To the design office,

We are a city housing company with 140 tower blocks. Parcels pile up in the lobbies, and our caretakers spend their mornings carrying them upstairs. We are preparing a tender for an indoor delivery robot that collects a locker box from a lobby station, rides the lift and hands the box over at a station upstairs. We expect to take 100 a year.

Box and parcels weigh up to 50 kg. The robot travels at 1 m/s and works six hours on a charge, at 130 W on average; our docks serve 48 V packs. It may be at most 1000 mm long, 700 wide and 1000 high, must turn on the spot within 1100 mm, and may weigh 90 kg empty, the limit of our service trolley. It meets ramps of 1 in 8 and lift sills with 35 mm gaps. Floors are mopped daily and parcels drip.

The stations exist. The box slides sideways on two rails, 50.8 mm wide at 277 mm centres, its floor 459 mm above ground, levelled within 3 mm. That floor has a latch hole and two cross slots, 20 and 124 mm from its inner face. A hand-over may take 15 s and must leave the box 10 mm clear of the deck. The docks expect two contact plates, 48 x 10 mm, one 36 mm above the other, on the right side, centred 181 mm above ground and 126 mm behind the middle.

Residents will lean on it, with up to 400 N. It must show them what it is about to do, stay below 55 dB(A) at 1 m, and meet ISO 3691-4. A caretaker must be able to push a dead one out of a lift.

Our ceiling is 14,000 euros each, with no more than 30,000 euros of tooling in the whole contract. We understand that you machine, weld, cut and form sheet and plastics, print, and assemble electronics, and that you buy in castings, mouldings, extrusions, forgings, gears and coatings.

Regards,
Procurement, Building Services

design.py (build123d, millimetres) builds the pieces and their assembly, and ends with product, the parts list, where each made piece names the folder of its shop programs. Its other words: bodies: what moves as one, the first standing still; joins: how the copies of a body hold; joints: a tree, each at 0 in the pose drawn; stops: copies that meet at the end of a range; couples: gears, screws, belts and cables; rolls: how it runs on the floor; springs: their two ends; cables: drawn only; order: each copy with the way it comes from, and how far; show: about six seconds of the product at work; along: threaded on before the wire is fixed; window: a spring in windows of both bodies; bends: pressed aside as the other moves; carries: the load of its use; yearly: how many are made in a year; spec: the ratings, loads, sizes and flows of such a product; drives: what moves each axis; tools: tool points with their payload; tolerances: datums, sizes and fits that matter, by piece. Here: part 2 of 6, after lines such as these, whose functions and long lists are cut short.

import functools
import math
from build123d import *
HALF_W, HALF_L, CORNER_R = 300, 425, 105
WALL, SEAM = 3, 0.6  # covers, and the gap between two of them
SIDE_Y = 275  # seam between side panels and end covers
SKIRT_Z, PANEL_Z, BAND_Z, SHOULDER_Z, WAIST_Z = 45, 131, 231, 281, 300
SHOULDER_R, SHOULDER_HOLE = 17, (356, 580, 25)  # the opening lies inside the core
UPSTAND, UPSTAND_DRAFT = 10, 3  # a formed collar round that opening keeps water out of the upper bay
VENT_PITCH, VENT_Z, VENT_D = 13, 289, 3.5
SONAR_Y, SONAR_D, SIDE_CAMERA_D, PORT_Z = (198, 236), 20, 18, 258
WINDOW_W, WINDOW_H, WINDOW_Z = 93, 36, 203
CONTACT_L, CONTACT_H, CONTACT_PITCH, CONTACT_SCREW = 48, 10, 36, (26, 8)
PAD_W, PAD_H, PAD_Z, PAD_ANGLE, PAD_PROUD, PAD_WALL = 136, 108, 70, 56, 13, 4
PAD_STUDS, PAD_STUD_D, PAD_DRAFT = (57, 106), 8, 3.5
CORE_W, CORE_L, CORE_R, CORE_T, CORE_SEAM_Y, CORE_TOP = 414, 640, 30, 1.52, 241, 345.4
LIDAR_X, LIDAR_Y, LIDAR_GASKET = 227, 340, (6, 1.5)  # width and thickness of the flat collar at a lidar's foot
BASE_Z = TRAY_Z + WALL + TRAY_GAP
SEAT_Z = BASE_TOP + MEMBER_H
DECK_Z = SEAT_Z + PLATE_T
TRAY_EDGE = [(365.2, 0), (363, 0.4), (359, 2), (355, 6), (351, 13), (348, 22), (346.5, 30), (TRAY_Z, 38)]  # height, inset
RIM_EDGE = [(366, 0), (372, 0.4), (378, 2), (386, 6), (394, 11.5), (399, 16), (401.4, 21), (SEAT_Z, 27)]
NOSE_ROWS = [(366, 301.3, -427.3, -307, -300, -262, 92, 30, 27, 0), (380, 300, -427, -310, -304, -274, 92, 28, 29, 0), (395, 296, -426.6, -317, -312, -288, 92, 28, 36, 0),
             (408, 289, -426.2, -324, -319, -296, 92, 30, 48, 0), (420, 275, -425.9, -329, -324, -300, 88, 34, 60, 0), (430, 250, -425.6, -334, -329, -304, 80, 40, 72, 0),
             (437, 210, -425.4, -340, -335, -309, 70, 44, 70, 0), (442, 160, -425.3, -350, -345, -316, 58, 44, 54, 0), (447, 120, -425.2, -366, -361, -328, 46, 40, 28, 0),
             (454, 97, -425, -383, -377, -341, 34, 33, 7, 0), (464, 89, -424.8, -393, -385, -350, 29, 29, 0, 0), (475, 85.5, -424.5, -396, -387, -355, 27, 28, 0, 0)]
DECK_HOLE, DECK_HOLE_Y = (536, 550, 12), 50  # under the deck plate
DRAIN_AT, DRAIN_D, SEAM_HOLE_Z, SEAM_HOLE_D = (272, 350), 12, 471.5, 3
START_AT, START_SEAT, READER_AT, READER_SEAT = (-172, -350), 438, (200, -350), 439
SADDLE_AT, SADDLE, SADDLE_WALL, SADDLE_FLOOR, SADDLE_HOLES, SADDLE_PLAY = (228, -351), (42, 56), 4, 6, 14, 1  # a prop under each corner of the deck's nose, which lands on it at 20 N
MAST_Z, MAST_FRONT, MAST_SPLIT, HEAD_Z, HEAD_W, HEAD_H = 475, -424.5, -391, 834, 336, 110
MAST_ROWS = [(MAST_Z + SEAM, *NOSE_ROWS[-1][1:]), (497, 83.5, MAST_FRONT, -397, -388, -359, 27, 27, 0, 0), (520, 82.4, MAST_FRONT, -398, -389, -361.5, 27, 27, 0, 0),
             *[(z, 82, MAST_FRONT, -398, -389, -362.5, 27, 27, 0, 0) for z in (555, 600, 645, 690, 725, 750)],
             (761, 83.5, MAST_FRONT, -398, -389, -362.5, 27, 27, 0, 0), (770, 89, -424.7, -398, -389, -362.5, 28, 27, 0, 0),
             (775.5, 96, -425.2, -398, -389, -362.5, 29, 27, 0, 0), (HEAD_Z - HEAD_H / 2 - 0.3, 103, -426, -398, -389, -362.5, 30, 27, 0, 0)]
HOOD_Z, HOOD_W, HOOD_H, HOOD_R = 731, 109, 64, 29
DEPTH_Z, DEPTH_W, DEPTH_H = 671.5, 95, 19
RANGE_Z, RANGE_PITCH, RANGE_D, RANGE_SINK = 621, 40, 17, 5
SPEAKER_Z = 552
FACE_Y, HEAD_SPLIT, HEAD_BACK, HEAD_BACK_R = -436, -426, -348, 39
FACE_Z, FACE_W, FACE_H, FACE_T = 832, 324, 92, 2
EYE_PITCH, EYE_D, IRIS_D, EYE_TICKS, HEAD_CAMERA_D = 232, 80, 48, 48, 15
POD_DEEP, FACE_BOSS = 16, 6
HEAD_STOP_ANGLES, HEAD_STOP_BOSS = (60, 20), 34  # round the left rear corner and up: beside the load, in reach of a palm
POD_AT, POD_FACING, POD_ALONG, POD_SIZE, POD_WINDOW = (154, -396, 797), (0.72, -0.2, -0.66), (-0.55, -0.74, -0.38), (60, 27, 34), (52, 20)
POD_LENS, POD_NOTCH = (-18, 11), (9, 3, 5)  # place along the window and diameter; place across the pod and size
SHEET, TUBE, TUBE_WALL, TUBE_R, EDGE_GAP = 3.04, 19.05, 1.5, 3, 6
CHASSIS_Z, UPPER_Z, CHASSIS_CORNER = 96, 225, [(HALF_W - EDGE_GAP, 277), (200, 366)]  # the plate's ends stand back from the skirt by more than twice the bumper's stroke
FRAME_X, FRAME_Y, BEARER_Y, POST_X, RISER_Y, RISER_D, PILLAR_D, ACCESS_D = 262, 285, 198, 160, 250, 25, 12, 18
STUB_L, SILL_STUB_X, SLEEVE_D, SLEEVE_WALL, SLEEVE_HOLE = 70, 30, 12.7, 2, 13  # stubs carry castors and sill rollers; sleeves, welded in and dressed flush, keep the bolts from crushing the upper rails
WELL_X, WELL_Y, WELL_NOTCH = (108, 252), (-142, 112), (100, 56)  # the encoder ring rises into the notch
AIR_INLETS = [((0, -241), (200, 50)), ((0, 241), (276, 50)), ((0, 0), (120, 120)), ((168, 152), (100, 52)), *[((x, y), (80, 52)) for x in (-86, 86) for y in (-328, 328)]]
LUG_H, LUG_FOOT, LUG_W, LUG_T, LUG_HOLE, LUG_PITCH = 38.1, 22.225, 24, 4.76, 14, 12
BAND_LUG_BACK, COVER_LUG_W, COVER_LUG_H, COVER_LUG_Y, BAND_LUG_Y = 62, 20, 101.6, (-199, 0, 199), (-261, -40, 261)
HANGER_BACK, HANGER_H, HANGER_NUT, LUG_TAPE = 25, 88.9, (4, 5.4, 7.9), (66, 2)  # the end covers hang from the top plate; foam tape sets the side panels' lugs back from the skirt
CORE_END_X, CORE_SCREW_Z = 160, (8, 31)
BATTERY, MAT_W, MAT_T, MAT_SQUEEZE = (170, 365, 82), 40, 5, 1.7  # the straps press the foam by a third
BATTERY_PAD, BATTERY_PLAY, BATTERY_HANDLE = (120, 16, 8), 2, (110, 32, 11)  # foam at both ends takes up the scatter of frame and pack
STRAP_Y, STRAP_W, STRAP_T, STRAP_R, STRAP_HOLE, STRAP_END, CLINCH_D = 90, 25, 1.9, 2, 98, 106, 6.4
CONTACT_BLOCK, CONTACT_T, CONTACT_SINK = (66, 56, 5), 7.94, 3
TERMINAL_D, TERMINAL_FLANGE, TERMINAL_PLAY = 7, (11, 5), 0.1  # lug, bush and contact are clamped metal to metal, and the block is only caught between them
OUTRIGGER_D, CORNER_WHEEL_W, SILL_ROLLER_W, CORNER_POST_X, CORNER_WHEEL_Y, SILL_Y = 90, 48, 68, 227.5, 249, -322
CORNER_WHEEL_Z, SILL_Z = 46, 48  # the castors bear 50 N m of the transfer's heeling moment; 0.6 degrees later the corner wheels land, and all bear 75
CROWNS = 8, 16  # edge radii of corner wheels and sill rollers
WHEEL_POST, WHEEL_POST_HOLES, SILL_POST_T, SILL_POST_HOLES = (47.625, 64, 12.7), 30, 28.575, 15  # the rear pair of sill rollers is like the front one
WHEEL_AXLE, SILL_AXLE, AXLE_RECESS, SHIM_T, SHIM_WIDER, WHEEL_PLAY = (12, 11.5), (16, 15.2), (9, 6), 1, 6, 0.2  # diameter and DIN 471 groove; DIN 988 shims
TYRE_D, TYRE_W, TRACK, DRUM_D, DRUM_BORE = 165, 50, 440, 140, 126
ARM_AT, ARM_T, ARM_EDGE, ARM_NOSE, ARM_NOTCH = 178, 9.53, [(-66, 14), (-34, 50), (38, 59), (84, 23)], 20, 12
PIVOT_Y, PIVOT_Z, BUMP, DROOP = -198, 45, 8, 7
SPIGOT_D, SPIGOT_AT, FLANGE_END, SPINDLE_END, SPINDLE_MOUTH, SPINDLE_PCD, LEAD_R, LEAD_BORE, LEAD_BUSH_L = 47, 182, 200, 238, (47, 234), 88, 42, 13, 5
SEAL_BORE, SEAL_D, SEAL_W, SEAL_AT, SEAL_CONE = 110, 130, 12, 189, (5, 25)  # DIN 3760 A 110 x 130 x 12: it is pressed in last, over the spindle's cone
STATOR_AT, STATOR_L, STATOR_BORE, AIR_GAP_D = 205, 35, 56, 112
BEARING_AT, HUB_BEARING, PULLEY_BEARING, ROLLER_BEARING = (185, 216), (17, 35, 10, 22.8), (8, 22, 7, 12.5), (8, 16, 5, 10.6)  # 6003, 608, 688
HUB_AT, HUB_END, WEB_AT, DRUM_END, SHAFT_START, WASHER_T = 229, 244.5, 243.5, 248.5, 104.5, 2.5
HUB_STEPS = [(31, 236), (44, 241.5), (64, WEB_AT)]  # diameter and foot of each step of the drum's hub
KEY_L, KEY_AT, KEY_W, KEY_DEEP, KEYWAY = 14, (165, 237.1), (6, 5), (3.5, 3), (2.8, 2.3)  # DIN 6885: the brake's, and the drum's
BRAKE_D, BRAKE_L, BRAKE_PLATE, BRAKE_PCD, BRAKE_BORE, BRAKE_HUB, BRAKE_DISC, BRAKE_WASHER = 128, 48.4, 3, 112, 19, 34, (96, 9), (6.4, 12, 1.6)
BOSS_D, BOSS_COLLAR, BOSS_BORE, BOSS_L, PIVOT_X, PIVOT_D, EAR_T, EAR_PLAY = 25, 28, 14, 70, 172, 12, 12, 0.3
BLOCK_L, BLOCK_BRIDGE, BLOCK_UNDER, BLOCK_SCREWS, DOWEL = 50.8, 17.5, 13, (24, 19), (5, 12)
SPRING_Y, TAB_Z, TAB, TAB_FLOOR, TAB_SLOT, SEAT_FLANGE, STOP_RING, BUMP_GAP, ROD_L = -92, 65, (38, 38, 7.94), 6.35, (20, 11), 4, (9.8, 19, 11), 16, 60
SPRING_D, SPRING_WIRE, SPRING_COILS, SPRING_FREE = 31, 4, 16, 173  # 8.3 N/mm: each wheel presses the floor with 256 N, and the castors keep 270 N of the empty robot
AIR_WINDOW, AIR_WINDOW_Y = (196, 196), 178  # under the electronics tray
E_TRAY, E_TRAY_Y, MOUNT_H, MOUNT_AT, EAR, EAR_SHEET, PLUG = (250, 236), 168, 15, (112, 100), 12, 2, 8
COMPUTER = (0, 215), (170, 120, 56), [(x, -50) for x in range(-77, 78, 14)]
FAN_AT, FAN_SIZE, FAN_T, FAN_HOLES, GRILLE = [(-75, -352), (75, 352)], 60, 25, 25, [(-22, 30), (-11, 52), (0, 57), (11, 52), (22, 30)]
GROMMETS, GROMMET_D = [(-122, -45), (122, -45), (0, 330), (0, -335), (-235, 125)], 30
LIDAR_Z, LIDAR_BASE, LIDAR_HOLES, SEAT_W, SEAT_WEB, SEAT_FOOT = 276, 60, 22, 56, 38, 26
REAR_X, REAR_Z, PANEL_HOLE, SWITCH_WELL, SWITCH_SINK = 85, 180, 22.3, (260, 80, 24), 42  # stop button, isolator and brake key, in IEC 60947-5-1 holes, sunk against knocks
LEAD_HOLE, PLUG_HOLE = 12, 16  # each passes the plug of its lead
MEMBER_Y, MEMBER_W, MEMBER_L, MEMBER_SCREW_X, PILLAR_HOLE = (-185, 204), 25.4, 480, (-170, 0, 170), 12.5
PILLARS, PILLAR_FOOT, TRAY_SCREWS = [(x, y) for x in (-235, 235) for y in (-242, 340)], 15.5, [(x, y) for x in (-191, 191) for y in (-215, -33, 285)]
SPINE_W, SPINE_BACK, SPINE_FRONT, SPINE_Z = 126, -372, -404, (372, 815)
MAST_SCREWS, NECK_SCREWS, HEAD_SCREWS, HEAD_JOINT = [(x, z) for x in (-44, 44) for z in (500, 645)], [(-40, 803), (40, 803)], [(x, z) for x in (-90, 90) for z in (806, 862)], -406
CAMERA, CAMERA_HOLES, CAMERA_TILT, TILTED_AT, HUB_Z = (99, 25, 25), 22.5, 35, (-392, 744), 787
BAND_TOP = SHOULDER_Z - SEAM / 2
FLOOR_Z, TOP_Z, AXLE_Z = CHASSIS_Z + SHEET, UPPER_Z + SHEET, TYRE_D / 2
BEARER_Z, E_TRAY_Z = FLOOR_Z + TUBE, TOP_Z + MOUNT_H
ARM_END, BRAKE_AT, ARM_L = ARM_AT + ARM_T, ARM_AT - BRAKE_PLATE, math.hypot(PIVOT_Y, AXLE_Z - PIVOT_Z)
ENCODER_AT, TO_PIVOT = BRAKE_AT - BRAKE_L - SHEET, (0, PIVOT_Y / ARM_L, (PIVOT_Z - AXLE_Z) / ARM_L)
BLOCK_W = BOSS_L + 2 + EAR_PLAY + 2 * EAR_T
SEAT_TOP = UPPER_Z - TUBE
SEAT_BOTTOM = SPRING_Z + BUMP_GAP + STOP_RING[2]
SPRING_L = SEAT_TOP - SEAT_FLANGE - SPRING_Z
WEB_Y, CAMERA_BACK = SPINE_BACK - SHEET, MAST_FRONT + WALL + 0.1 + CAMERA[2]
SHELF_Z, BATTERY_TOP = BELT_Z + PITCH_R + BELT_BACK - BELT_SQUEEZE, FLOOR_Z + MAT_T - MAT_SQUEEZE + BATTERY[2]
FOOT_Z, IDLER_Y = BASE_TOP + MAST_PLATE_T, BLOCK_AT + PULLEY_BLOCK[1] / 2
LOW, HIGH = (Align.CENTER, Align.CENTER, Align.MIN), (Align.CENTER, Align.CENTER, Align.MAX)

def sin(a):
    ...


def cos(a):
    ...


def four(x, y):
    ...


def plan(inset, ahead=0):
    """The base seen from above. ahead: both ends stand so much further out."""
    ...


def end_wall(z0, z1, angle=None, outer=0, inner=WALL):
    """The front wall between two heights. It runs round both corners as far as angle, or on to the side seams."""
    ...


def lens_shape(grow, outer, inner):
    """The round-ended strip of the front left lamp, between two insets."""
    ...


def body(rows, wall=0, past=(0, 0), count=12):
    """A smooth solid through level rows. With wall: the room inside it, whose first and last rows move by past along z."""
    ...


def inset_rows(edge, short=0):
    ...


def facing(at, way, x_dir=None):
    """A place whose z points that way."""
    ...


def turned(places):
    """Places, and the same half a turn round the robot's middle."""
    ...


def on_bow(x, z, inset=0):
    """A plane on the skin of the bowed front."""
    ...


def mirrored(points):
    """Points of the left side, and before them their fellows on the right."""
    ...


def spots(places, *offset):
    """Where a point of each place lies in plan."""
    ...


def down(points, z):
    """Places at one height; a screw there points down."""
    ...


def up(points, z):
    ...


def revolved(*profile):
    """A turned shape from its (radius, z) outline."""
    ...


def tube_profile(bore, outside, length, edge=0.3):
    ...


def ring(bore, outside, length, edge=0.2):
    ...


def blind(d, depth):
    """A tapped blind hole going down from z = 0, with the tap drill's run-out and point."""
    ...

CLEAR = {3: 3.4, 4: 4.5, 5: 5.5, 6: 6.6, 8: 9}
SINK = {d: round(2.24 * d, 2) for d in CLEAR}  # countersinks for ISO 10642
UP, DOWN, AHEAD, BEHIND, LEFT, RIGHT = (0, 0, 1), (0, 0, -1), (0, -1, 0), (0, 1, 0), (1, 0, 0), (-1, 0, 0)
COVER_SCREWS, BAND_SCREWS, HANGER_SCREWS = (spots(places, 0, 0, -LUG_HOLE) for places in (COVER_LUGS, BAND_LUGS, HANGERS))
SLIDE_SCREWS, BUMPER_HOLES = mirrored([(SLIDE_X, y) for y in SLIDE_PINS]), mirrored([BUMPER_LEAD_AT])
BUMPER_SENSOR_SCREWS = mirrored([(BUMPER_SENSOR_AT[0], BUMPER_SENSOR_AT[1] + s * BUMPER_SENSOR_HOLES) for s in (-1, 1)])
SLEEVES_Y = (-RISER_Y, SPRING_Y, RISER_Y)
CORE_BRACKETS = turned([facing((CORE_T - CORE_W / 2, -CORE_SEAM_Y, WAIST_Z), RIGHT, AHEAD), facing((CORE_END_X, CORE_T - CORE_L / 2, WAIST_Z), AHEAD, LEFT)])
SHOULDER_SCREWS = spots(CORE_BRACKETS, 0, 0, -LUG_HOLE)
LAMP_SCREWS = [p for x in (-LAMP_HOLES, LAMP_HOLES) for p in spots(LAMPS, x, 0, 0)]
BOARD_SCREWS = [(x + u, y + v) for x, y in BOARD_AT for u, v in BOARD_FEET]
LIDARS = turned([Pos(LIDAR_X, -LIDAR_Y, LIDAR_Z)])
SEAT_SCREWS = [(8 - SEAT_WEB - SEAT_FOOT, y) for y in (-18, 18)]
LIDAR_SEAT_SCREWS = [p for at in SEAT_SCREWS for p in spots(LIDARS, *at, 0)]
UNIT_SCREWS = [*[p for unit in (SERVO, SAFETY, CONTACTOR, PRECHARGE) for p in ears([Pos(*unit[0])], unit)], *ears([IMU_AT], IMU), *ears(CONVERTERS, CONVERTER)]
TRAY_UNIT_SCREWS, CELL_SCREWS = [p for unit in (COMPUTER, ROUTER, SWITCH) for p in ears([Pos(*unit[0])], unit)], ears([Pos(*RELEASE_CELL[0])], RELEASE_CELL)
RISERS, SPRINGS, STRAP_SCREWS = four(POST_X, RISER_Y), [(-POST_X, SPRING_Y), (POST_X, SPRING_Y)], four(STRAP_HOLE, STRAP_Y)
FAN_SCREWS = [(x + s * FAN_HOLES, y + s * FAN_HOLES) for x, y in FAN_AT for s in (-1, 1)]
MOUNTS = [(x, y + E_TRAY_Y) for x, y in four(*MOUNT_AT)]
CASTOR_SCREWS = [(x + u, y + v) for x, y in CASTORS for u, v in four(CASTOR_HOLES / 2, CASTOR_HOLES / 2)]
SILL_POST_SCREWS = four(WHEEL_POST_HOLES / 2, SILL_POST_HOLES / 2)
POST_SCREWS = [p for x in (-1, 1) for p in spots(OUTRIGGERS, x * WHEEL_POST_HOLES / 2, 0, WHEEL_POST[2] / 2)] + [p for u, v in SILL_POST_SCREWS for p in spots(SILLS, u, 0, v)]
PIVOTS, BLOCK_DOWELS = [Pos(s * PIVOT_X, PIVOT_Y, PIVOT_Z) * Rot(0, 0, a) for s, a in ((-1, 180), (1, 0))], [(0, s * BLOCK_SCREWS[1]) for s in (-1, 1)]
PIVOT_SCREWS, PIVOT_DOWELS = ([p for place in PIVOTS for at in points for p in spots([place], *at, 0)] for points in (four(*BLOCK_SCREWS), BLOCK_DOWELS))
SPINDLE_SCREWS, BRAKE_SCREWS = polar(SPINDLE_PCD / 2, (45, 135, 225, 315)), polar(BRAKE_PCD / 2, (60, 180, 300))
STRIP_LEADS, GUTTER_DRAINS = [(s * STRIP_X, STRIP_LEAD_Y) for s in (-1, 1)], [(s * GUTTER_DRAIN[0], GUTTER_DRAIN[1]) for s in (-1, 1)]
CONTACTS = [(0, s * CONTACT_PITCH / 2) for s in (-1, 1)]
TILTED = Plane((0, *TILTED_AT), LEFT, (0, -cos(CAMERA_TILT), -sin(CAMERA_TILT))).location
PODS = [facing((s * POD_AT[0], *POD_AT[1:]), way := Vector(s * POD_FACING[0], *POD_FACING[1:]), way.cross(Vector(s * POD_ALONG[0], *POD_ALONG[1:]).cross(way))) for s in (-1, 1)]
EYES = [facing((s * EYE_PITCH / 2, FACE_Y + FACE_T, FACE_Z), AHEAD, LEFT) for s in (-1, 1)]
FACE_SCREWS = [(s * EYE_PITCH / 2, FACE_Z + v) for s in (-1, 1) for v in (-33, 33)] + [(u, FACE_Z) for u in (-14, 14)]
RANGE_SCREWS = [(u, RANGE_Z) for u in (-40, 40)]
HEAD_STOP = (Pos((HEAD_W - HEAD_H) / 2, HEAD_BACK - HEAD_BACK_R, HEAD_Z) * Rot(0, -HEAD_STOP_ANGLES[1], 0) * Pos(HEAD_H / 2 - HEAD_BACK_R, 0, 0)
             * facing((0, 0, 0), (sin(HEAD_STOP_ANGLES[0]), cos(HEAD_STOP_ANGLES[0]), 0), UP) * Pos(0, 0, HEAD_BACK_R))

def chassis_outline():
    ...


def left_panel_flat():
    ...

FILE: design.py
def make_left_panel():
    with BuildPart() as panel:
        extrude(left_panel_flat(), amount=WALL)
    return panel.part


def side_band_flat():
    with BuildSketch() as flat:
        with Locations((0, (BAND_Z + BAND_TOP) / 2 - PORT_Z)):
            Rectangle(2 * SIDE_Y - SEAM, BAND_TOP - BAND_Z)
        with Locations(*[(s * y, 0) for y in SONAR_Y for s in (-1, 1)]):
            Circle(SONAR_D / 2, mode=Mode.SUBTRACT)
        Circle(SIDE_CAMERA_D / 2, mode=Mode.SUBTRACT)
    return flat.sketch


def make_side_band():
    with BuildPart() as band:
        extrude(side_band_flat(), amount=WALL)
    return band.part


def make_end_band():
    window = lens_shape(0.15, -1, WALL + 3)
    with BuildPart() as band:
        add(end_wall(BAND_Z, BAND_TOP))
        add([window, window.mirror(Plane.YZ)], mode=Mode.SUBTRACT)
    return band.part


def make_lens():
    with BuildPart() as lens:
        add(lens_shape(0, -1, WALL + 3))
        add(end_wall(BAND_Z, BAND_TOP), mode=Mode.INTERSECT)
    return lens.part


def make_front_window():
    with BuildPart() as window:
        with BuildSketch(on_bow(0, WINDOW_Z, -2)):
            RectangleRounded(WINDOW_W - 0.5, WINDOW_H - 0.5, 14.75)
        extrude(amount=-12)
        add(end_wall(PANEL_Z, BAND_Z, 45, -0.8, WALL + 2), mode=Mode.INTERSECT)
        with BuildSketch(on_bow(0, WINDOW_Z)):  # flange
            RectangleRounded(WINDOW_W + 12, WINDOW_H + 6, 16)
        add(extrude(amount=-12, mode=Mode.PRIVATE) & end_wall(PANEL_Z, BAND_Z, 45, WALL + 0.1, WALL + 2))
        with Locations(on_bow(0, WINDOW_Z - 2, WALL + 1)):  # seat of the radar
            Box(54, 26, 8, align=HIGH)
            with Locations((0, 0, -2)):
                Box(50.5, 22.5, 8, align=HIGH, mode=Mode.SUBTRACT)
    return window.part


def pad_dome(wall):
    """The egg that a corner pad is cut from; z points out of the corner."""
    return Pos(0, 5, PAD_PROUD - 55) * Solid.make_sphere(1).rotate(Axis.X, 90).transform_geometry(Matrix([[74 - wall, 0, 0, 0], [0, 79 - wall, 0, 0], [0, 0, 55 - wall, 0], [0, 0, 0, 1]]))


def pad_outline():
    with BuildPart() as prism:
        for z in (-40, 20):
            lean = (z + 12) * sin(PAD_DRAFT)
            with BuildSketch(Plane.XY.offset(z)):
                Ellipse(PAD_W / 2 - lean, PAD_H / 2 - lean)
        loft(ruled=True)
    return prism.part


def pad_room():
    """What lies behind a pad: its hollow and the skirt, less its two studs."""
    with BuildPart() as room:
        with BuildSketch(Plane((0, SKIRT_Z - PAD_Z - 0.3, -CORNER_R), RIGHT, BEHIND)):
            Circle(CORNER_R + 0.05)
            for s in (-1, 1):  # the straight side begins under the pad's edge
                with Locations(Rot(0, 0, s * (PAD_ANGLE - 90))):
                    Rectangle(30, CORNER_R + 0.05, align=(Align.MIN if s > 0 else Align.MAX, Align.MIN))
        extrude(amount=PAD_H)
        add(pad_dome(PAD_WALL))
        with Locations(*[(0, z - PAD_Z, -WALL - 0.2) for z in PAD_STUDS]):
            Cylinder(PAD_STUD_D / 2 + 0.1, 30, align=LOW, mode=Mode.SUBTRACT)
            Cone(PAD_STUD_D / 2 - 1, PAD_STUD_D / 2 + 0.8, 4, align=HIGH, mode=Mode.SUBTRACT)  # barb behind the skirt
    return room.part


def make_corner_pad():
    with BuildPart() as pad:
        add(pad_dome(0))
        add(pad_outline(), mode=Mode.INTERSECT)
        add(pad_room(), mode=Mode.SUBTRACT)
    return pad.part


def shoulder_body(wall):
    """With wall: the room inside, which runs on past the rim and the collar."""
    w, long, r = SHOULDER_HOLE
    with BuildPart() as dome:
        extrude(plan(wall).moved(Pos(0, 0, SHOULDER_Z - 10 * bool(wall))), amount=WAIST_Z - wall - SHOULDER_Z + 10 * bool(wall), dir=UP)
        fillet(dome.edges().group_by(Axis.Z)[-1], SHOULDER_R - wall)
        for z in (-wall, UPSTAND + wall):
            grow = WALL - wall + (UPSTAND - z) * sin(UPSTAND_DRAFT)
            with BuildSketch(Plane.XY.offset(WAIST_Z + z)):
                RectangleRounded(w + 2 * grow, long + 2 * grow, r + grow)
        loft(ruled=True)
    return dome.part


def shoulder_openings():
    with BuildSketch() as cut:
        with Locations(*spots(LIDARS, 0, 0, 0)):
            RectangleRounded(LIDAR_BASE + 2, LIDAR_BASE + 2, 6)
    return cut.sketch


def make_shoulder():
    with BuildPart() as shoulder:
        add(shoulder_body(0))
        add(shoulder_body(WALL), mode=Mode.SUBTRACT)
        extrude(shoulder_openings(), amount=DECK_Z, mode=Mode.SUBTRACT)
        with Locations(*[(x, y, WAIST_Z) for x, y in SHOULDER_SCREWS]):
            Hole(2.5)
        with BuildSketch(on_bow(0, VENT_Z)):  # vents of the upper bay
            with GridLocations(VENT_PITCH, 0, 4, 1):
                Circle(VENT_D / 2)
        extrude(amount=-10, mode=Mode.SUBTRACT)
    return shoulder.part


def make_lidar_gasket():
    """It is stretched over the lidar's foot and bonded to the shoulder."""
    wide, thick = LIDAR_GASKET
    with BuildPart() as gasket:
        with BuildSketch():
            RectangleRounded(LIDAR_BASE + 2 * wide, LIDAR_BASE + 2 * wide, 6 + 2 * wide)
            RectangleRounded(LIDAR_BASE - 0.6, LIDAR_BASE - 0.6, 5.7, mode=Mode.SUBTRACT)
        extrude(amount=thick)
    return gasket.part


def make_core_cover():
    """From the seam on the right, round the front, to the seam on the left."""
    with BuildPart() as cover:
        with BuildSketch(Plane.XY.offset(WAIST_Z)):
            RectangleRounded(CORE_W, CORE_L, CORE_R)
            RectangleRounded(CORE_W - 2 * CORE_T, CORE_L - 2 * CORE_T, CORE_R - CORE_T, mode=Mode.SUBTRACT)
            y = CORE_SEAM_Y
            Polygon((-CORE_W, -y - SEAM / 2), (-CORE_W, -CORE_L), (CORE_W, -CORE_L), (CORE_W, y - SEAM / 2), (0, y - SEAM / 2), (0, -y - SEAM / 2), align=None, mode=Mode.INTERSECT)
        extrude(amount=CORE_TOP - WAIST_Z)
        with Locations(*core_screws()[:6]):
            Cylinder(CLEAR[3] / 2, 4 * CORE_T, mode=Mode.SUBTRACT)
    return cover.part


def core_screws():
    """Heads of the core covers' screws, six to a cover."""
    return turned([CORE_BRACKETS[k] * Pos(s * LUG_PITCH / 2, z, CORE_T) for k, s in ((0, 1), (1, 1), (2, -1)) for z in CORE_SCREW_Z])


# Covers of the deck
def tray_body(wall):
    return body(inset_rows(TRAY_EDGE), wall, (1, wall))


def make_deck_tray():
    with BuildPart() as tray:
        add(tray_body(0))
        add(tray_body(WALL), mode=Mode.SUBTRACT)
        with BuildSketch():
            RectangleRounded(*SHOULDER_HOLE)
            with Locations(*TRAY_SCREWS):
                Circle(2.5)
            with Locations(*STRIP_LEADS):
                Circle(LEAD_HOLE / 2)
            with Locations(*four(*DRAIN_AT), *GUTTER_DRAINS):
                Circle(DRAIN_D / 2)
        extrude(amount=DECK_Z, mode=Mode.SUBTRACT)
    return tray.part


@functools.cache
def deck_body(wall):
    with BuildPart() as deck:
        add(body(inset_rows(RIM_EDGE, 12), wall, (-1, -wall)))
        add(body(NOSE_ROWS, wall, (-1, 1), 26))
        with Locations((*READER_AT, READER_SEAT - wall)):  # level seats for the card reader and the start button
            Cone(39 - wall / 2, 26.5 - wall / 2, 18, align=HIGH)
            Cone(25.5 + wall / 8, 49.5 + wall / 8, 6, align=LOW, mode=Mode.SUBTRACT)
        with Locations((*START_AT, START_SEAT - wall)):
            Cone(16 + wall / 4, 32 + wall / 4, 8, align=LOW, mode=Mode.SUBTRACT)
    return deck.part


def make_deck_shell():
    with BuildPart() as shell:
        add(deck_body(0))
        add(deck_body(WALL), mode=Mode.SUBTRACT)
        with BuildSketch(Plane.XY.offset(SEAT_Z - 2 * WALL)):
            with Locations((0, DECK_HOLE_Y)):
                RectangleRounded(*DECK_HOLE)
            with Locations(*PILLARS):
                Circle(PILLAR_HOLE / 2)
            with Locations(READER_AT):
                Circle(PLUG_HOLE / 2)
            with Locations(*RISERS[:2]):  # the key's way to the mast plate's screws, under the deck plate
                Circle(ACCESS_D / 2)
            with Locations(START_AT):
                Circle(PANEL_HOLE / 2)
        extrude(amount=MAST_Z - SEAT_Z, mode=Mode.SUBTRACT)
        with Locations(facing((0, MAST_SPLIT, SEAM_HOLE_Z), LEFT)):  # at the foot of each of the mast's seams
            Cylinder(SEAM_HOLE_D / 2, HALF_W, mode=Mode.SUBTRACT)
    return shell.part


def saddle(side):
    """A cup on the mast plate's wing, whose rim follows the inside of the deck shell"""
    at = side * SADDLE_AT[0], SADDLE_AT[1]
    room = deck_body(WALL)
    with BuildPart() as cup:
        for z, wall, mode in ((FOOT_Z, 0, Mode.ADD), (FOOT_Z + SADDLE_FLOOR, SADDLE_WALL, Mode.SUBTRACT)):
            with BuildSketch(Plane((*at, z))):
                RectangleRounded(SADDLE[0] - 2 * wall, SADDLE[1] - 2 * wall, 10 - wall)
            extrude(amount=MAST_Z - z, mode=mode)
        add(Pos(0, 0, -SADDLE_PLAY) * room, mode=Mode.INTERSECT)
        with Locations((*at, FOOT_Z + SADDLE_FLOOR)):
            with GridLocations(0, 2 * SADDLE_HOLES, 1, 2):
                Hole(CLEAR[4] / 2, SADDLE_FLOOR)
    return cup.part


def make_right_saddle():
    return saddle(-1)


def make_left_saddle():
    return saddle(1)


# Mast and head
@functools.cache
def mast_body(wall):
    return body(MAST_ROWS, wall, (-1, 1), 24)


def on_mast(y, z=0):
    """A plane across the mast that looks ahead."""
    return Plane((0, y, z), LEFT, AHEAD)


def make_mast_front():
    inside = MAST_FRONT + WALL
    with BuildPart() as shell:
        add(mast_body(0))
        add(mast_body(WALL), mode=Mode.SUBTRACT)
        split(bisect_by=on_mast(MAST_SPLIT - 0.15))
        with BuildSketch(on_mast(inside - 1)):  # bosses that bear on the spine
            with Locations(*MAST_SCREWS):
                Circle(6)
        extrude(amount=inside - 1 - WEB_Y)
        with BuildSketch(on_mast(WEB_Y)):
            with Locations(*MAST_SCREWS):
                Circle(2.5)
        extrude(amount=14, mode=Mode.SUBTRACT)
        with BuildSketch(on_mast(inside - 1, RANGE_Z)):  # the range sensor's sunken seat
            SlotOverall(96, 32)
        extrude(amount=-RANGE_SINK - 1)
        for y, grow in ((MAST_FRONT - 1, 10), (MAST_FRONT + RANGE_SINK, 2)):
            with BuildSketch(on_mast(y, RANGE_Z)):
                SlotOverall(RANGE_PITCH + RANGE_D + grow, RANGE_D + grow)
        loft(mode=Mode.SUBTRACT)
        with BuildSketch(on_mast(inside + RANGE_SINK)):
            with Locations(*RANGE_SCREWS):
                Circle(0.85)
        extrude(amount=RANGE_SINK + 1.5, mode=Mode.SUBTRACT)
        with BuildSketch(on_mast(inside - 1, SPEAKER_Z)):  # collar round the loudspeaker
            Circle(27.5)
            Circle(25.2, mode=Mode.SUBTRACT)
        extrude(amount=-4)
        with BuildSketch(on_mast(MAST_FRONT - 1)):
            with Locations((0, HOOD_Z)):
                RectangleRounded(HOOD_W, HOOD_H, HOOD_R)
            with Locations((0, DEPTH_Z)):
                SlotOverall(DEPTH_W, DEPTH_H)
            with Locations((-RANGE_PITCH / 2, RANGE_Z), (RANGE_PITCH / 2, RANGE_Z)):
                Circle(RANGE_D / 2)
            with Locations((0, SPEAKER_Z)):
                for ring in (1, 2, 3):
                    with PolarLocations(6.5 * ring, 6 * ring):
                        Circle(0.7)
        extrude(amount=-12, mode=Mode.SUBTRACT)
    return shell.part


def make_mast_rear():
    back = MAST_ROWS[3][5]
    with BuildPart() as shell:
        add(mast_body(0))
        add(mast_body(WALL), mode=Mode.SUBTRACT)
        split(bisect_by=on_mast(MAST_SPLIT + 0.15), keep=Keep.BOTTOM)
        for x, z in MAST_SCREWS:  # sunken screws
            with Locations(facing((x, SPINE_BACK, z), BEHIND)):
                Cylinder(7.5, back - SPINE_BACK - 1 + 3 * (z < 520), align=LOW)
                with Locations((0, 0, 20)):
                    CounterBoreHole(CLEAR[4] / 2, 4.5, 16, 25)
    return shell.part


def make_camera_hood():
    """The black well in which the tilted camera sits."""
    mouth = MAST_FRONT + WALL + 0.1
    with BuildPart() as hood:
        with BuildSketch(on_mast(mouth, HOOD_Z)):
            RectangleRounded(HOOD_W + 5, HOOD_H + 5, HOOD_R + 2.5)
        extrude(amount=-44)
        with BuildSketch(on_mast(mouth, HOOD_Z)):
            RectangleRounded(HOOD_W, HOOD_H, HOOD_R)
        room = extrude(amount=-41.5, mode=Mode.PRIVATE)
        add(room.split(Plane(TILTED)), mode=Mode.SUBTRACT)
        split(bisect_by=Plane(TILTED).offset(-2.5))
        with Locations(TILTED):  # the camera's screws and plug
            with GridLocations(2 * CAMERA_HOLES, 0, 2, 1):
                Cylinder(CLEAR[3] / 2, 8, mode=Mode.SUBTRACT)
            Box(14, 10, 8, mode=Mode.SUBTRACT)
    return hood.part


def head_body(wall):
    with BuildPart() as head:
        with BuildSketch(on_mast(HEAD_SPLIT - bool(wall), HEAD_Z)):
            SlotOverall(HEAD_W - 2 * wall, HEAD_H - 2 * wall)
        extrude(amount=HEAD_SPLIT - bool(wall) - HEAD_BACK + wall)
        fillet(head.edges().group_by(Axis.Y)[-1], HEAD_BACK_R - wall)
        half, front, rear = MAST_ROWS[-1][1], MAST_ROWS[-1][2], MAST_ROWS[-1][5]
        with BuildSketch(Plane.XY.offset(HEAD_Z - HEAD_H / 2 + wall)):  # the neck runs on up the back
            with Locations((0, (front + rear) / 2)):
                RectangleRounded(2 * (half - wall), rear - front - 2 * wall, 28 - wall)
        extrude(amount=30)
    return head.part

def make_head_shell():
    bottom = HEAD_Z - HEAD_H / 2
    with BuildPart() as shell:
        add(head_body(0))
        for place in PODS:
            with BuildSketch(Plane(place)):
                RectangleRounded(*POD_SIZE[:2], 5)
            extrude(amount=-POD_SIZE[2])
        with Locations(HEAD_STOP):
            Cylinder(HEAD_STOP_BOSS / 2, 4 * WALL, align=HIGH)
        add(head_body(WALL), mode=Mode.SUBTRACT)
        split(bisect_by=on_mast(HEAD_SPLIT), keep=Keep.BOTTOM)
        for place in PODS:  # each pod is a socket for its camera
            with BuildSketch(Plane(place)):
                RectangleRounded(POD_WINDOW[0] + 5, POD_WINDOW[1] + 5, 4)
            extrude(amount=-POD_DEEP - 2.5)
            with BuildSketch(Plane(place)):
                RectangleRounded(POD_WINDOW[0] + 0.5, POD_WINDOW[1] + 0.5, 2)
            extrude(amount=POD_DEEP, both=True, mode=Mode.SUBTRACT)
            with Locations(place):
                Cylinder(5, POD_DEEP + 6, align=HIGH, mode=Mode.SUBTRACT)
        for s, place in zip((-1, 1), PODS):  # a notch at the front end takes the tool that lifts the camera out
            with Locations(place * Pos(POD_WINDOW[0] / 2, s * POD_NOTCH[0] - s * POD_NOTCH[2] / 2)):
                Box(2 * POD_SIZE[0] - 2 * POD_WINDOW[0], POD_NOTCH[2], 2 * POD_NOTCH[1], mode=Mode.SUBTRACT)
        with BuildSketch(on_mast(SPINE_BACK)):  # bosses for the spine and for the face
            with Locations(*NECK_SCREWS):
                Circle(6)
        add(extrude(amount=-30, mode=Mode.PRIVATE) & head_body(1))
        with BuildSketch(on_mast(HEAD_JOINT)):
            with Locations(*HEAD_SCREWS):
                Circle(6.5)
        add(extrude(amount=-70, mode=Mode.PRIVATE) & head_body(1))
        with Locations(*[facing((x, SPINE_BACK, z), BEHIND) for x, z in NECK_SCREWS]):
            Cylinder(2.5, 12, align=LOW, mode=Mode.SUBTRACT)
        with Locations(*[facing((x, HEAD_BACK, z), BEHIND) for x, z in HEAD_SCREWS]):
            CounterBoreHole(CLEAR[4] / 2, 4.5, HEAD_BACK - HEAD_JOINT - 4, HEAD_BACK - HEAD_JOINT)
        with Locations(HEAD_STOP):  # stop button, and a flat for its ring nut
            Cylinder(PANEL_HOLE / 2, 4 * WALL, mode=Mode.SUBTRACT)
            with Locations((0, 0, -WALL)):
                Cylinder(HEAD_STOP_BOSS / 2 - 2.5, 4 * WALL, align=HIGH, mode=Mode.SUBTRACT)
        with Locations((0, (SPINE_BACK + SPINE_FRONT) / 2 - 5, bottom)):  # way for the spine and the harness
            Box(SPINE_W + 30, SPINE_BACK - SPINE_FRONT + 12, 4 * WALL, mode=Mode.SUBTRACT)
    return shell.part


def face_flat():
    with BuildSketch() as flat:
        SlotOverall(FACE_W, FACE_H)
        with GridLocations(EYE_PITCH, 0, 2, 1):
            Circle(EYE_D / 2 + 0.2, mode=Mode.SUBTRACT)
        Circle(HEAD_CAMERA_D / 2 + 0.3, mode=Mode.SUBTRACT)
    return flat.sketch


def make_face_window():
    with BuildPart() as window:
        extrude(face_flat(), amount=FACE_T)
    return window.part


def make_face_shell():
    floor = FACE_Y + FACE_T + WALL
    with BuildPart() as shell:
        with BuildSketch(on_mast(HEAD_SPLIT, HEAD_Z)):
            SlotOverall(HEAD_W, HEAD_H)
        extrude(amount=HEAD_SPLIT - FACE_Y)
        fillet(shell.edges().group_by(Axis.Y)[0], 4)
        with BuildSketch(on_mast(HEAD_SPLIT, HEAD_Z)):  # lip that enters the head shell
            SlotOverall(HEAD_W - 2 * WALL - 0.8, HEAD_H - 2 * WALL - 0.8)
        extrude(amount=-2)
        with BuildSketch(on_mast(floor, HEAD_Z)):
            SlotOverall(HEAD_W - 2 * WALL - 5, HEAD_H - 2 * WALL - 5)
        extrude(amount=-10, mode=Mode.SUBTRACT)
        with BuildSketch(on_mast(FACE_Y, FACE_Z)):
            SlotOverall(FACE_W + 0.8, FACE_H + 0.8)
        extrude(amount=-FACE_T, mode=Mode.SUBTRACT)
        for places, r, hole, end, depth in ((HEAD_SCREWS, 5.5, 2.5, HEAD_JOINT - 0.3, 12), (FACE_SCREWS, 3.5, 0.85, floor + FACE_BOSS, FACE_BOSS + 1.5)):
            with Locations(*[facing((x, end, z), BEHIND) for x, z in places]):
                Cylinder(r, end - floor, align=HIGH)
                Cylinder(hole, depth, align=HIGH, mode=Mode.SUBTRACT)
        with Locations(*EYES):
            Cylinder(IRIS_D / 2 + 0.3, 4 * WALL, mode=Mode.SUBTRACT)
        with Locations(facing((0, floor, FACE_Z), AHEAD)):
            Cylinder(HEAD_CAMERA_D / 2 + 0.3, 4 * WALL, mode=Mode.SUBTRACT)
    return shell.part


EYE_BEZEL = [(IRIS_D / 2, 0), (EYE_D / 2, 0), (EYE_D / 2, 3.5), (EYE_D / 2 - 0.5, 4), (37, 4), (37, 3), (32, 3), (31, 2.2), (IRIS_D / 2, 1)]


def make_eye_bezel():
    with BuildPart() as bezel:
        add(revolved(*EYE_BEZEL))
        with BuildSketch(Plane.XY.offset(3)):  # the ring of fine flutes
            with PolarLocations(34, EYE_TICKS):
                SlotCenterToCenter(3, 1.6)
        extrude(amount=-0.4, mode=Mode.SUBTRACT)
    return bezel.part


# Frame
def plate(outline, thickness, holes):
    """A flat piece with round holes: (diameter, places)."""
    with BuildPart() as part:
        with BuildSketch():
            add(outline)
            for d, places in holes:
                with Locations(*places):
                    Circle(d / 2, mode=Mode.SUBTRACT)
        extrude(amount=thickness)
    return part.part


def box_tube(length, w=TUBE, h=TUBE, wall=TUBE_WALL, holes=(), d=0):
    """A tube along x, about its middle, drilled upright through both walls."""
    with BuildPart() as tube:
        with BuildSketch(Plane.YZ):
            RectangleRounded(w, h, TUBE_R)
            if wall < TUBE_R:
                RectangleRounded(w - 2 * wall, h - 2 * wall, TUBE_R - wall, mode=Mode.SUBTRACT)
            else:
                Rectangle(w - 2 * wall, h - 2 * wall, mode=Mode.SUBTRACT)
        extrude(amount=length / 2, both=True)
        for x in holes:
            with Locations((x, 0, 0)):
                Cylinder(d / 2, h, mode=Mode.SUBTRACT)
    return tube.part


def angle_bar(width, foot, height, wall):
    """A slice of angle: its back on z = 0, its foot on y = 0."""
    with BuildPart() as bar:
        Box(width, height, wall, align=(Align.CENTER, Align.MIN, Align.MAX))
        Box(width, wall, foot, align=(Align.CENTER, Align.MIN, Align.MAX))
    return bar.part


def make_chassis_plate():
    with BuildSketch() as outline:
        add(chassis_outline())
        with Locations(*mirrored([(sum(WELL_X) / 2, sum(WELL_Y) / 2)])):
            RectangleRounded(WELL_X[1] - WELL_X[0], WELL_Y[1] - WELL_Y[0], 20, mode=Mode.SUBTRACT)
        with Locations(*mirrored([(WELL_X[0], 0)])):
            RectangleRounded(2 * (WELL_X[0] - WELL_NOTCH[0]), WELL_NOTCH[1], 6, mode=Mode.SUBTRACT)
        for at, size in AIR_INLETS:
            with Locations(at):
                RectangleRounded(*size, 12, mode=Mode.SUBTRACT)
    with BuildPart() as chassis:
        add(plate(outline.sketch, SHEET, [(CLEAR[5], CASTOR_SCREWS + POST_SCREWS + STRAP_SCREWS), (CLEAR[6], PIVOT_SCREWS), (ACCESS_D, RISERS + BUMPER_HOLES),
                                          (DOWEL[0], PIVOT_DOWELS), (4, SLIDE_SCREWS), (3, CELL_SCREWS + BUMPER_SENSOR_SCREWS)]))
        with Locations(*up(COVER_SCREWS, 0)):  # ISO 10642: the bumper's slides pass under these heads
            CounterSinkHole(CLEAR[4] / 2, SINK[4] / 2, counter_sink_angle=90)
    return chassis.part


def make_cross_tube():
    return box_tube(2 * FRAME_X + TUBE)


def make_side_tube():
    return box_tube(2 * FRAME_Y - TUBE)


def make_bearer():
    return box_tube(2 * FRAME_X - TUBE)


def make_upper_rail():
    return box_tube(2 * FRAME_Y - TUBE, holes=SLEEVES_Y, d=SLEEVE_HOLE)


def make_rail_sleeve():
    with BuildPart() as part:
        Cylinder(SLEEVE_D / 2, TUBE, align=LOW)
        Hole(SLEEVE_D / 2 - SLEEVE_WALL)
    return part.part


def make_stub_tube():
    return box_tube(STUB_L)


def make_post():
    return box_tube(SEAT_TOP - BEARER_Z)


def make_top_plate():
    with BuildSketch() as outline:
        add(plan(EDGE_GAP))
        with Locations((0, AIR_WINDOW_Y)):
            RectangleRounded(*AIR_WINDOW, 15, mode=Mode.SUBTRACT)
        for x, y in FAN_AT:  # finger guards
            for aside, long in GRILLE:
                with Locations((x, y + aside)):
                    SlotOverall(long, 8, mode=Mode.SUBTRACT)
    return plate(outline.sketch, SHEET, [(CLEAR[8], RISERS), (ACCESS_D, SPRINGS), (CLEAR[4], BAND_SCREWS + SHOULDER_SCREWS + MOUNTS + FAN_SCREWS), (4.2, BOARD_SCREWS + LAMP_SCREWS),
                                         (HANGER_NUT[1], HANGER_SCREWS), (3, UNIT_SCREWS + LIDAR_SEAT_SCREWS), (GROMMET_D, GROMMETS)])


def tapped_both_ends(profile, d, depths):
    with BuildPart() as bar:
        add(revolved(*profile))
        add(Pos(0, 0, profile[-1][1]) * blind(d, depths[1]), mode=Mode.SUBTRACT)
        add(Rot(180, 0, 0) * blind(d, depths[0]), mode=Mode.SUBTRACT)
    return bar.part


def bar_profile(d, length, edge=0.5):
    return [(0, 0), (d / 2 - edge, 0), (d / 2, edge), (d / 2, length - edge), (d / 2 - edge, length), (0, length)]


def make_riser():
    return tapped_both_ends(bar_profile(RISER_D, BASE_Z - TOP_Z), 8, (20, 20))


def make_pillar():
    return tapped_both_ends(bar_profile(PILLAR_D, WAIST_Z - WALL - TOP_Z), 4, (12, 12))


def angle_lug(width, height, hole):
    with BuildPart() as part:
        add(angle_bar(width, LUG_FOOT, height, LUG_T))
        with Locations(facing((0, 0, -LUG_HOLE), BEHIND)):
            Cylinder(hole / 2, 4 * LUG_T, mode=Mode.SUBTRACT)
    return part.part


def make_cover_lug():
    """It carries a side panel, which comes off with screws from below once the bumper is down."""
    return angle_lug(COVER_LUG_W, COVER_LUG_H, 4)


def make_cover_hanger():
    return angle_lug(COVER_LUG_W, HANGER_H, CLEAR[4])


def make_band_lug():
    return angle_lug(LUG_W, LUG_H, 4)


def make_core_bracket():
    with BuildPart() as bracket:
        add(angle_bar(LUG_W, LUG_FOOT, LUG_H, LUG_T))
        with Locations(facing((0, 0, -LUG_HOLE), BEHIND)):
            Cylinder(CLEAR[4] / 2, 4 * LUG_T, mode=Mode.SUBTRACT)
        with Locations(*[(s * LUG_PITCH / 2, y) for s in (-1, 1) for y in CORE_SCREW_Z]):
            Hole(1.5, LUG_T)
    return bracket.part


def slab(long, wide, thick, r=1):
    with BuildPart() as part:
        with BuildSketch():
            RectangleRounded(long, wide, r)
        extrude(amount=thick)
    return part.part


def make_battery_mat():
    return slab(BATTERY[0], MAT_W, MAT_T, 3)


def make_battery_pad():
    return slab(*BATTERY_PAD, 3)


def bent_strip(points, t, r, width):
    """A strip bent square in the xz plane; the points follow the middle of its thickness."""
    with BuildPart() as strip:
        with BuildSketch(Plane.XZ):
            with BuildLine() as middle:
                FilletPolyline(*points, radius=r + t / 2)
            trace(middle.line, line_width=t)
        extrude(amount=width / 2, both=True)
    return strip.part


STRAP_SIDE, STRAP_TOP = BATTERY[0] / 2 + BATTERY_PLAY + STRAP_T / 2, BATTERY_TOP - FLOOR_Z + STRAP_T / 2
STRAP = [(-STRAP_END, STRAP_T / 2), (-STRAP_SIDE, STRAP_T / 2), (-STRAP_SIDE, STRAP_TOP), (STRAP_SIDE, STRAP_TOP), (STRAP_SIDE, STRAP_T / 2), (STRAP_END, STRAP_T / 2)]


def make_battery_strap():
    with BuildPart() as strap:
        add(bent_strip(STRAP, STRAP_T, STRAP_R, STRAP_W))
        with Locations((-STRAP_HOLE, 0), (STRAP_HOLE, 0)):
            Cylinder(CLINCH_D / 2, 4 * STRAP_T, mode=Mode.SUBTRACT)
    return strap.part


def make_electronics_tray():
    with BuildSketch() as outline:
        with Locations((0, E_TRAY_Y)):
            RectangleRounded(*E_TRAY, 8)
        with Locations(COMPUTER[0]):  # air to the computer's underside
            with GridLocations(40, 0, 4, 1):
                SlotOverall(90, 24, rotation=90, mode=Mode.SUBTRACT)
    return plate(outline.sketch, SHEET, [(CLEAR[4], MOUNTS), (3, TRAY_UNIT_SCREWS)])


LIDAR_SEAT = [(-SEAT_WEB - SEAT_FOOT, TOP_Z - LIDAR_Z + SHEET / 2), (SHEET / 2 - SEAT_WEB, TOP_Z - LIDAR_Z + SHEET / 2), (SHEET / 2 - SEAT_WEB, -SHEET / 2), (LIDAR_BASE / 2, -SHEET / 2)]


def make_lidar_seat():
    """Its origin lies under the middle of the lidar."""
    with BuildPart() as seat:
        add(bent_strip(LIDAR_SEAT, SHEET, SHEET, SEAT_W))
        with Locations(*four(LIDAR_HOLES, LIDAR_HOLES), *SEAT_SCREWS):
            Hole(CLEAR[3] / 2)
    return seat.part


def make_contact_block():
    with BuildPart() as block:
        with BuildSketch():
            RectangleRounded(*CONTACT_BLOCK[:2], 5)
        extrude(amount=CONTACT_BLOCK[2])
        with BuildSketch(Plane.XY.offset(CONTACT_BLOCK[2])):
            with Locations(*CONTACTS):
                RectangleRounded(CONTACT_L + 0.2, CONTACT_H + 0.2, 3.1)
        extrude(amount=-CONTACT_SINK, mode=Mode.SUBTRACT)
        with Locations(*CONTACTS):
            Hole(TERMINAL_D / 2 + TERMINAL_PLAY)
        with Locations(*down(four(*CONTACT_SCREW), CONTACT_BLOCK[2])):
            CounterSinkHole(CLEAR[3] / 2, 3.36, counter_sink_angle=90)
    return block.part


def make_contact():
    with BuildPart() as contact:
        with BuildSketch():
            RectangleRounded(CONTACT_L, CONTACT_H, 3)
        extrude(amount=CONTACT_T)
        chamfer(contact.edges().group_by(Axis.Z)[-1], 1)
        add(Rot(180, 0, 0) * blind(3, 5), mode=Mode.SUBTRACT)
    return contact.part


TERMINAL_END = -TERMINAL_PLAY - TERMINAL_FLANGE[1]
TERMINAL_BUSH = [(TERMINAL_D / 2, CONTACT_BLOCK[2] - CONTACT_SINK), (TERMINAL_D / 2, -TERMINAL_PLAY), (TERMINAL_FLANGE[0] / 2, -TERMINAL_PLAY), (TERMINAL_FLANGE[0] / 2, TERMINAL_END)]


def make_terminal_bush():
    """z = 0 lies on the back of the contact block."""
    with BuildPart() as bush:
        add(revolved((0, TERMINAL_BUSH[0][1]), *TERMINAL_BUSH, (0, TERMINAL_END)))
        Hole(CLEAR[3] / 2)
    return bush.part


# Corner wheels and sill rollers
def wheel_post(height, t, z, bore, screws):
    """Its origin lies on the wheel's axis, y up; z is the middle of its thickness."""
    w, h, _ = WHEEL_POST
    top = CHASSIS_Z - height
    with BuildPart() as post:
        with Locations((0, top, z)):
            Box(w, h, t, align=(Align.CENTER, Align.MAX, Align.CENTER))
        Hole(bore / 2)
        add([facing((u, top, z + v), BEHIND) * blind(5, 12) for u, v in screws], mode=Mode.SUBTRACT)
    return post.part


def make_wheel_post():
    return wheel_post(CORNER_WHEEL_Z, WHEEL_POST[2], WHEEL_POST[2] / 2, WHEEL_AXLE[0], [(s * WHEEL_POST_HOLES / 2, 0) for s in (-1, 1)])


def make_sill_post():
    return wheel_post(SILL_Z, SILL_POST_T, 0, SILL_AXLE[0], SILL_POST_SCREWS)


def clip_at(width):
    """From the post's face to the groove: a shim, the wheel's hub with its play, a shim."""
    return 2 * SHIM_T + 2 * WHEEL_PLAY + width - AXLE_RECESS[1]


def journal(axle, face, width):
    """An axle from its seat, which is 0.04 tight in the post, to its end."""
    r, q, clip = axle[0] / 2 - 0.02, axle[1] / 2, face + clip_at(width)
    return [(r + 0.04, face - 0.5), (r, face), (r, clip), (q, clip), (q, clip + 1.1), (r, clip + 1.1), (r, clip + 2.6), (r - 0.5, clip + 3.1), (0, clip + 3.1)]


WHEEL_AXLE_SHAPE = [(0, -3), (7.5, -3), (8, -2.5), (8, 0), (WHEEL_AXLE[0] / 2 + 0.02, 0), *journal(WHEEL_AXLE, WHEEL_POST[2], CORNER_WHEEL_W)]
SILL_AXLE_HALF = journal(SILL_AXLE, SILL_POST_T / 2, SILL_ROLLER_W)


def make_wheel_axle():
    return revolved(*WHEEL_AXLE_SHAPE)


def make_sill_axle():
    return revolved(*[(r, -z) for r, z in SILL_AXLE_HALF[::-1]], *SILL_AXLE_HALF)


def outrigger(width, crown, d):
    with BuildPart() as wheel:
        Cylinder(OUTRIGGER_D / 2, width, align=LOW)
        fillet(wheel.edges().filter_by(GeomType.CIRCLE), crown)
        with Locations((0, 0, width)):
            CounterBoreHole(d / 2 + 0.05, (d + AXLE_RECESS[0]) / 2, AXLE_RECESS[1])
    return wheel.part


def make_corner_wheel():
    return outrigger(CORNER_WHEEL_W, CROWNS[0], WHEEL_AXLE[0])


def make_sill_roller():
    return outrigger(SILL_ROLLER_W, CROWNS[1], SILL_AXLE[0])


# Suspension
def pivot_block_outline():
    """The fork in x and z, with a lead-in at its mouth."""
    top, outer, inner = CHASSIS_Z - PIVOT_Z, BLOCK_W / 2, BLOCK_W / 2 - EAR_T
    half = [(outer, top), (outer, -BLOCK_UNDER), (inner + 1, -BLOCK_UNDER), (inner, 1 - BLOCK_UNDER), (inner, top - BLOCK_BRIDGE)]
    with BuildSketch() as outline:
        Polygon(*half[::-1], *[(-x, z) for x, z in half], align=None)
        fillet(outline.vertices().group_by(Axis.Y)[-2], 8.5)
    return Plane.XZ * outline.sketch


def make_pivot_block():
    """Its origin lies on the pivot, midway between the ears; the pin enters from +x."""
    with BuildPart() as block:
        extrude(pivot_block_outline(), amount=BLOCK_L / 2, both=True)
        with Locations(facing((BLOCK_W / 2, 0, 0), LEFT)):
            CounterSinkHole(PIVOT_D / 2, PIVOT_D / 2 + 0.5, counter_sink_angle=90)
        for d, places in ((6, four(*BLOCK_SCREWS)), (DOWEL[0], BLOCK_DOWELS)):
            with Locations(*down(places, CHASSIS_Z - PIVOT_Z)):
                Hole(d / 2, BLOCK_BRIDGE)
    return block.part


GROOVE_AT = BLOCK_W + 0.1
PIVOT_PIN = [(0, -3), (7.5, -3), (8, -2.5), (8, 0), (5.985, 0), (5.985, GROOVE_AT), (5.75, GROOVE_AT), (5.75, GROOVE_AT + 1.1), (5.985, GROOVE_AT + 1.1),  # DIN 471 groove
             (5.985, GROOVE_AT + 2.6), (5.385, GROOVE_AT + 3.2), (0, GROOVE_AT + 3.2)]


def make_pivot_pin():
    return revolved(*PIVOT_PIN)


def make_arm_plate():
    """Its origin lies on the axle, x toward the pivot. The motor's lead leaves under the brake, by the notch that lies uppermost."""
    half = [*ARM_EDGE, (ARM_L + ARM_NOSE, ARM_NOSE)]
    with BuildSketch() as outline:
        Polygon(*[(x, -y) for x, y in half], *half[::-1], align=None)
        fillet(outline.vertices(), 14)
        with PolarLocations(2 * LEAD_R, 2, 90):
            SlotCenterToCenter(2 * LEAD_R, ARM_NOTCH, mode=Mode.SUBTRACT)
    with BuildPart() as arm:
        add(plate(outline.sketch, ARM_T, [(SPIGOT_D, [(0, 0)]), (BOSS_D, [(ARM_L, 0)]), (6, BRAKE_SCREWS)]))
        with Locations(*up(SPINDLE_SCREWS, 0)):
            CounterSinkHole(CLEAR[5] / 2, SINK[5] / 2, counter_sink_angle=90)
    return arm.part


BOSS_SHOULDER = ARM_AT - PIVOT_X + BOSS_L / 2
BOSS_OUTSIDE = [(BOSS_COLLAR / 2 - 0.5, 0), (BOSS_COLLAR / 2, 0.5), (BOSS_COLLAR / 2, BOSS_SHOULDER), (BOSS_D / 2 - 0.02, BOSS_SHOULDER), (BOSS_D / 2 - 0.02, BOSS_L - 0.5), (BOSS_D / 2 - 0.5, BOSS_L)]


def make_arm_boss():
    """Its shoulder squares it on the arm; the bore is reamed after welding."""
    return revolved(*BOSS_OUTSIDE, *tube_profile(BOSS_BORE, BOSS_D, BOSS_L, 0.5)[5:], (BOSS_BORE / 2 + 0.5, 0))


def make_spring_tab():
    """Its origin lies on the spring's axis; its +x edge is welded to the arm."""
    with BuildPart() as tab:
        with Locations((ARM_AT - POST_X, 0, -TAB_FLOOR / 2)):
            Box(*TAB, align=(Align.MAX, Align.CENTER, Align.MIN))
        with Locations((0, 0, TAB_FLOOR / 2)):
            Cylinder(SPRING_D / 2 + 0.5, TAB[2], align=LOW, mode=Mode.SUBTRACT)
        with BuildSketch():
            SlotOverall(*TAB_SLOT, rotation=90)
        extrude(amount=TAB[2], both=True, mode=Mode.SUBTRACT)
    return tab.part


SEAT_L, SEAT_R, SPRING_BORE_R = SEAT_TOP - SEAT_BOTTOM, STOP_RING[1] / 2, SPRING_D / 2 - SPRING_WIRE
SPRING_SEAT = [(0, 0), (SEAT_R - 1, 0), (SEAT_R, 1), (SEAT_R, SEAT_L - 16), (SPRING_BORE_R - 0.5, SEAT_L - 14), (SPRING_BORE_R - 0.5, SEAT_L - SEAT_FLANGE),
               (SPRING_D / 2, SEAT_L - SEAT_FLANGE), (SPRING_D / 2, SEAT_L), (0, SEAT_L)]


def make_spring_seat():
    return tapped_both_ends(SPRING_SEAT, 8, (15, 20))


def make_spring():
    with BuildPart() as spring:
        Cylinder(SPRING_D / 2, SPRING_L, align=LOW)
        Hole(SPRING_D / 2 - SPRING_WIRE)
    return spring.part


def make_stop_ring():
    with BuildPart() as stop:
        Cylinder(STOP_RING[1] / 2, STOP_RING[2], align=LOW)
        Hole(STOP_RING[0] / 2)
    return stop.part


# Hub drive; z is the distance along the axle
CLIP_AT = BEARING_AT[1] + HUB_BEARING[2]
SPINDLE_OUTSIDE = [(SPIGOT_D / 2 - 0.6, SPIGOT_AT), (SPIGOT_D / 2 - 0.02, SPIGOT_AT + 0.6), (SPIGOT_D / 2 - 0.02, ARM_END), (SEAL_BORE / 2 - SEAL_CONE[0] * sin(SEAL_CONE[1]) / cos(SEAL_CONE[1]), ARM_END),
                   (SEAL_BORE / 2, ARM_END + SEAL_CONE[0]), (SEAL_BORE / 2, FLANGE_END), (31, FLANGE_END), (31, STATOR_AT), (STATOR_BORE / 2 - 0.04, STATOR_AT), (STATOR_BORE / 2 - 0.04, SPINDLE_END - 1), (STATOR_BORE / 2 - 1, SPINDLE_END)]
SPINDLE_INSIDE = [(SPINDLE_MOUTH[0] / 2, SPINDLE_END), (SPINDLE_MOUTH[0] / 2, SPINDLE_MOUTH[1]), (18, SPINDLE_MOUTH[1]), (17.5, SPINDLE_MOUTH[1] - 0.5),
                  (17.5, CLIP_AT + 1.6), (18.5, CLIP_AT + 1.6), (18.5, CLIP_AT), (17.5, CLIP_AT), (17.5, BEARING_AT[0]), (14.5, BEARING_AT[0]), (14.5, SPIGOT_AT)]  # 6003 seat, DIN 472 groove


def make_spindle():
    with BuildPart() as spindle:
        add(revolved(*SPINDLE_OUTSIDE, *SPINDLE_INSIDE))
        for d, places in ((5, SPINDLE_SCREWS), (LEAD_BORE, [(LEAD_R, 0)])):
            with Locations(*down(places, ARM_END)):
                Cylinder(d / 2, FLANGE_END - ARM_END, align=LOW, mode=Mode.SUBTRACT)
    return spindle.part


DRUM_OUTSIDE = [(DRUM_D / 2 - 0.5, SEAL_AT), (DRUM_D / 2 - 0.04, SEAL_AT + 0.5), (DRUM_D / 2 - 0.04, DRUM_END - 1), (DRUM_D / 2 - 1, DRUM_END)]
DRUM_DISH = [(15, DRUM_END), (14, DRUM_END - 1), (14, HUB_END), (8.5, HUB_END)]
ROTOR_SEAT_R, SEAL_FLOOR = DRUM_BORE / 2 + 0.04, SEAL_AT + SEAL_W
DRUM_INSIDE = [(8.5, HUB_AT + 0.5), (9, HUB_AT), (ROTOR_SEAT_R, HUB_AT), (ROTOR_SEAT_R, SEAL_FLOOR + 0.5), (ROTOR_SEAT_R + 0.5, SEAL_FLOOR), (SEAL_D / 2, SEAL_FLOOR), (SEAL_D / 2, SEAL_AT + 1.5), (SEAL_D / 2 + 0.5, SEAL_AT)]
DRUM_POCKETS = [(*HUB_STEPS[0], 2 * ROTOR_SEAT_R), (HUB_STEPS[1][0], STATOR_AT + STATOR_L, 2 * ROTOR_SEAT_R), *[(*step, DRUM_BORE - 6) for step in HUB_STEPS[1:]]]  # rings round the hub: inside, floor, outside


def make_drum():
    with BuildPart() as drum:
        add(revolved(*DRUM_OUTSIDE, *DRUM_DISH, *DRUM_INSIDE))
        for inside, floor, outside in DRUM_POCKETS:
            with BuildSketch(Plane.XY.offset(HUB_AT)):
                Circle(outside / 2)
                Circle(inside / 2, mode=Mode.SUBTRACT)
            extrude(amount=floor - HUB_AT, mode=Mode.SUBTRACT)
        with Locations((0, 0, HUB_AT)):
            Box(HUB_BEARING[0] / 2 + KEYWAY[1], KEY_W[1], HUB_END - HUB_AT, align=(Align.MIN, Align.CENTER, Align.MIN), mode=Mode.SUBTRACT)
    return drum.part


RING_AT, AXLE_END = ENCODER_AT - 0.5, HUB_END - 0.3
AXLE = [(0, SHAFT_START), (5.5, SHAFT_START), (5.99, SHAFT_START + 0.5), (5.99, RING_AT), (9, RING_AT), (9.49, RING_AT + 0.5), (9.49, BRAKE_AT), (10.8, BRAKE_AT), (10.8, BEARING_AT[0]),
        (8.5, BEARING_AT[0]), (8.5, CLIP_AT), (8.49, CLIP_AT + 0.5), (8.49, AXLE_END - 0.5), (8, AXLE_END), (0, AXLE_END)]
KEYS = [facing((d / 2 - deep, 0, z), LEFT, UP) for d, deep, z in zip((BRAKE_BORE, HUB_BEARING[0]), KEY_DEEP, KEY_AT)]


def make_axle():
    with BuildPart() as axle:
        add(revolved(*AXLE))
        add(Pos(0, 0, AXLE_END) * blind(6, 15.5), mode=Mode.SUBTRACT)
        with BuildSketch(Plane(KEYS[0])):
            SlotOverall(KEY_L, KEY_W[0])
        extrude(amount=KEY_W[0], mode=Mode.SUBTRACT)
        with BuildSketch(Plane(KEYS[1] * Pos(KEY_L / 2, 0))):  # this slot runs out at the end
            SlotOverall(2 * KEY_L, KEY_W[1])
        extrude(amount=KEY_W[1], mode=Mode.SUBTRACT)
    return axle.part


SPACERS = {"inner": (17.2, 22, BEARING_AT[1] - BEARING_AT[0] - HUB_BEARING[2]), "outer": (30, 34.8, BEARING_AT[1] - BEARING_AT[0] - HUB_BEARING[2]), "hub": (17.2, 22, HUB_AT - CLIP_AT), "end": (CLEAR[6], 25, WASHER_T)}


def make_inner_spacer():
    return ring(*SPACERS["inner"])

def make_outer_spacer():
    return ring(*SPACERS["outer"])


def make_hub_spacer():
    return ring(*SPACERS["hub"])


def make_end_washer():
    return ring(*SPACERS["end"])
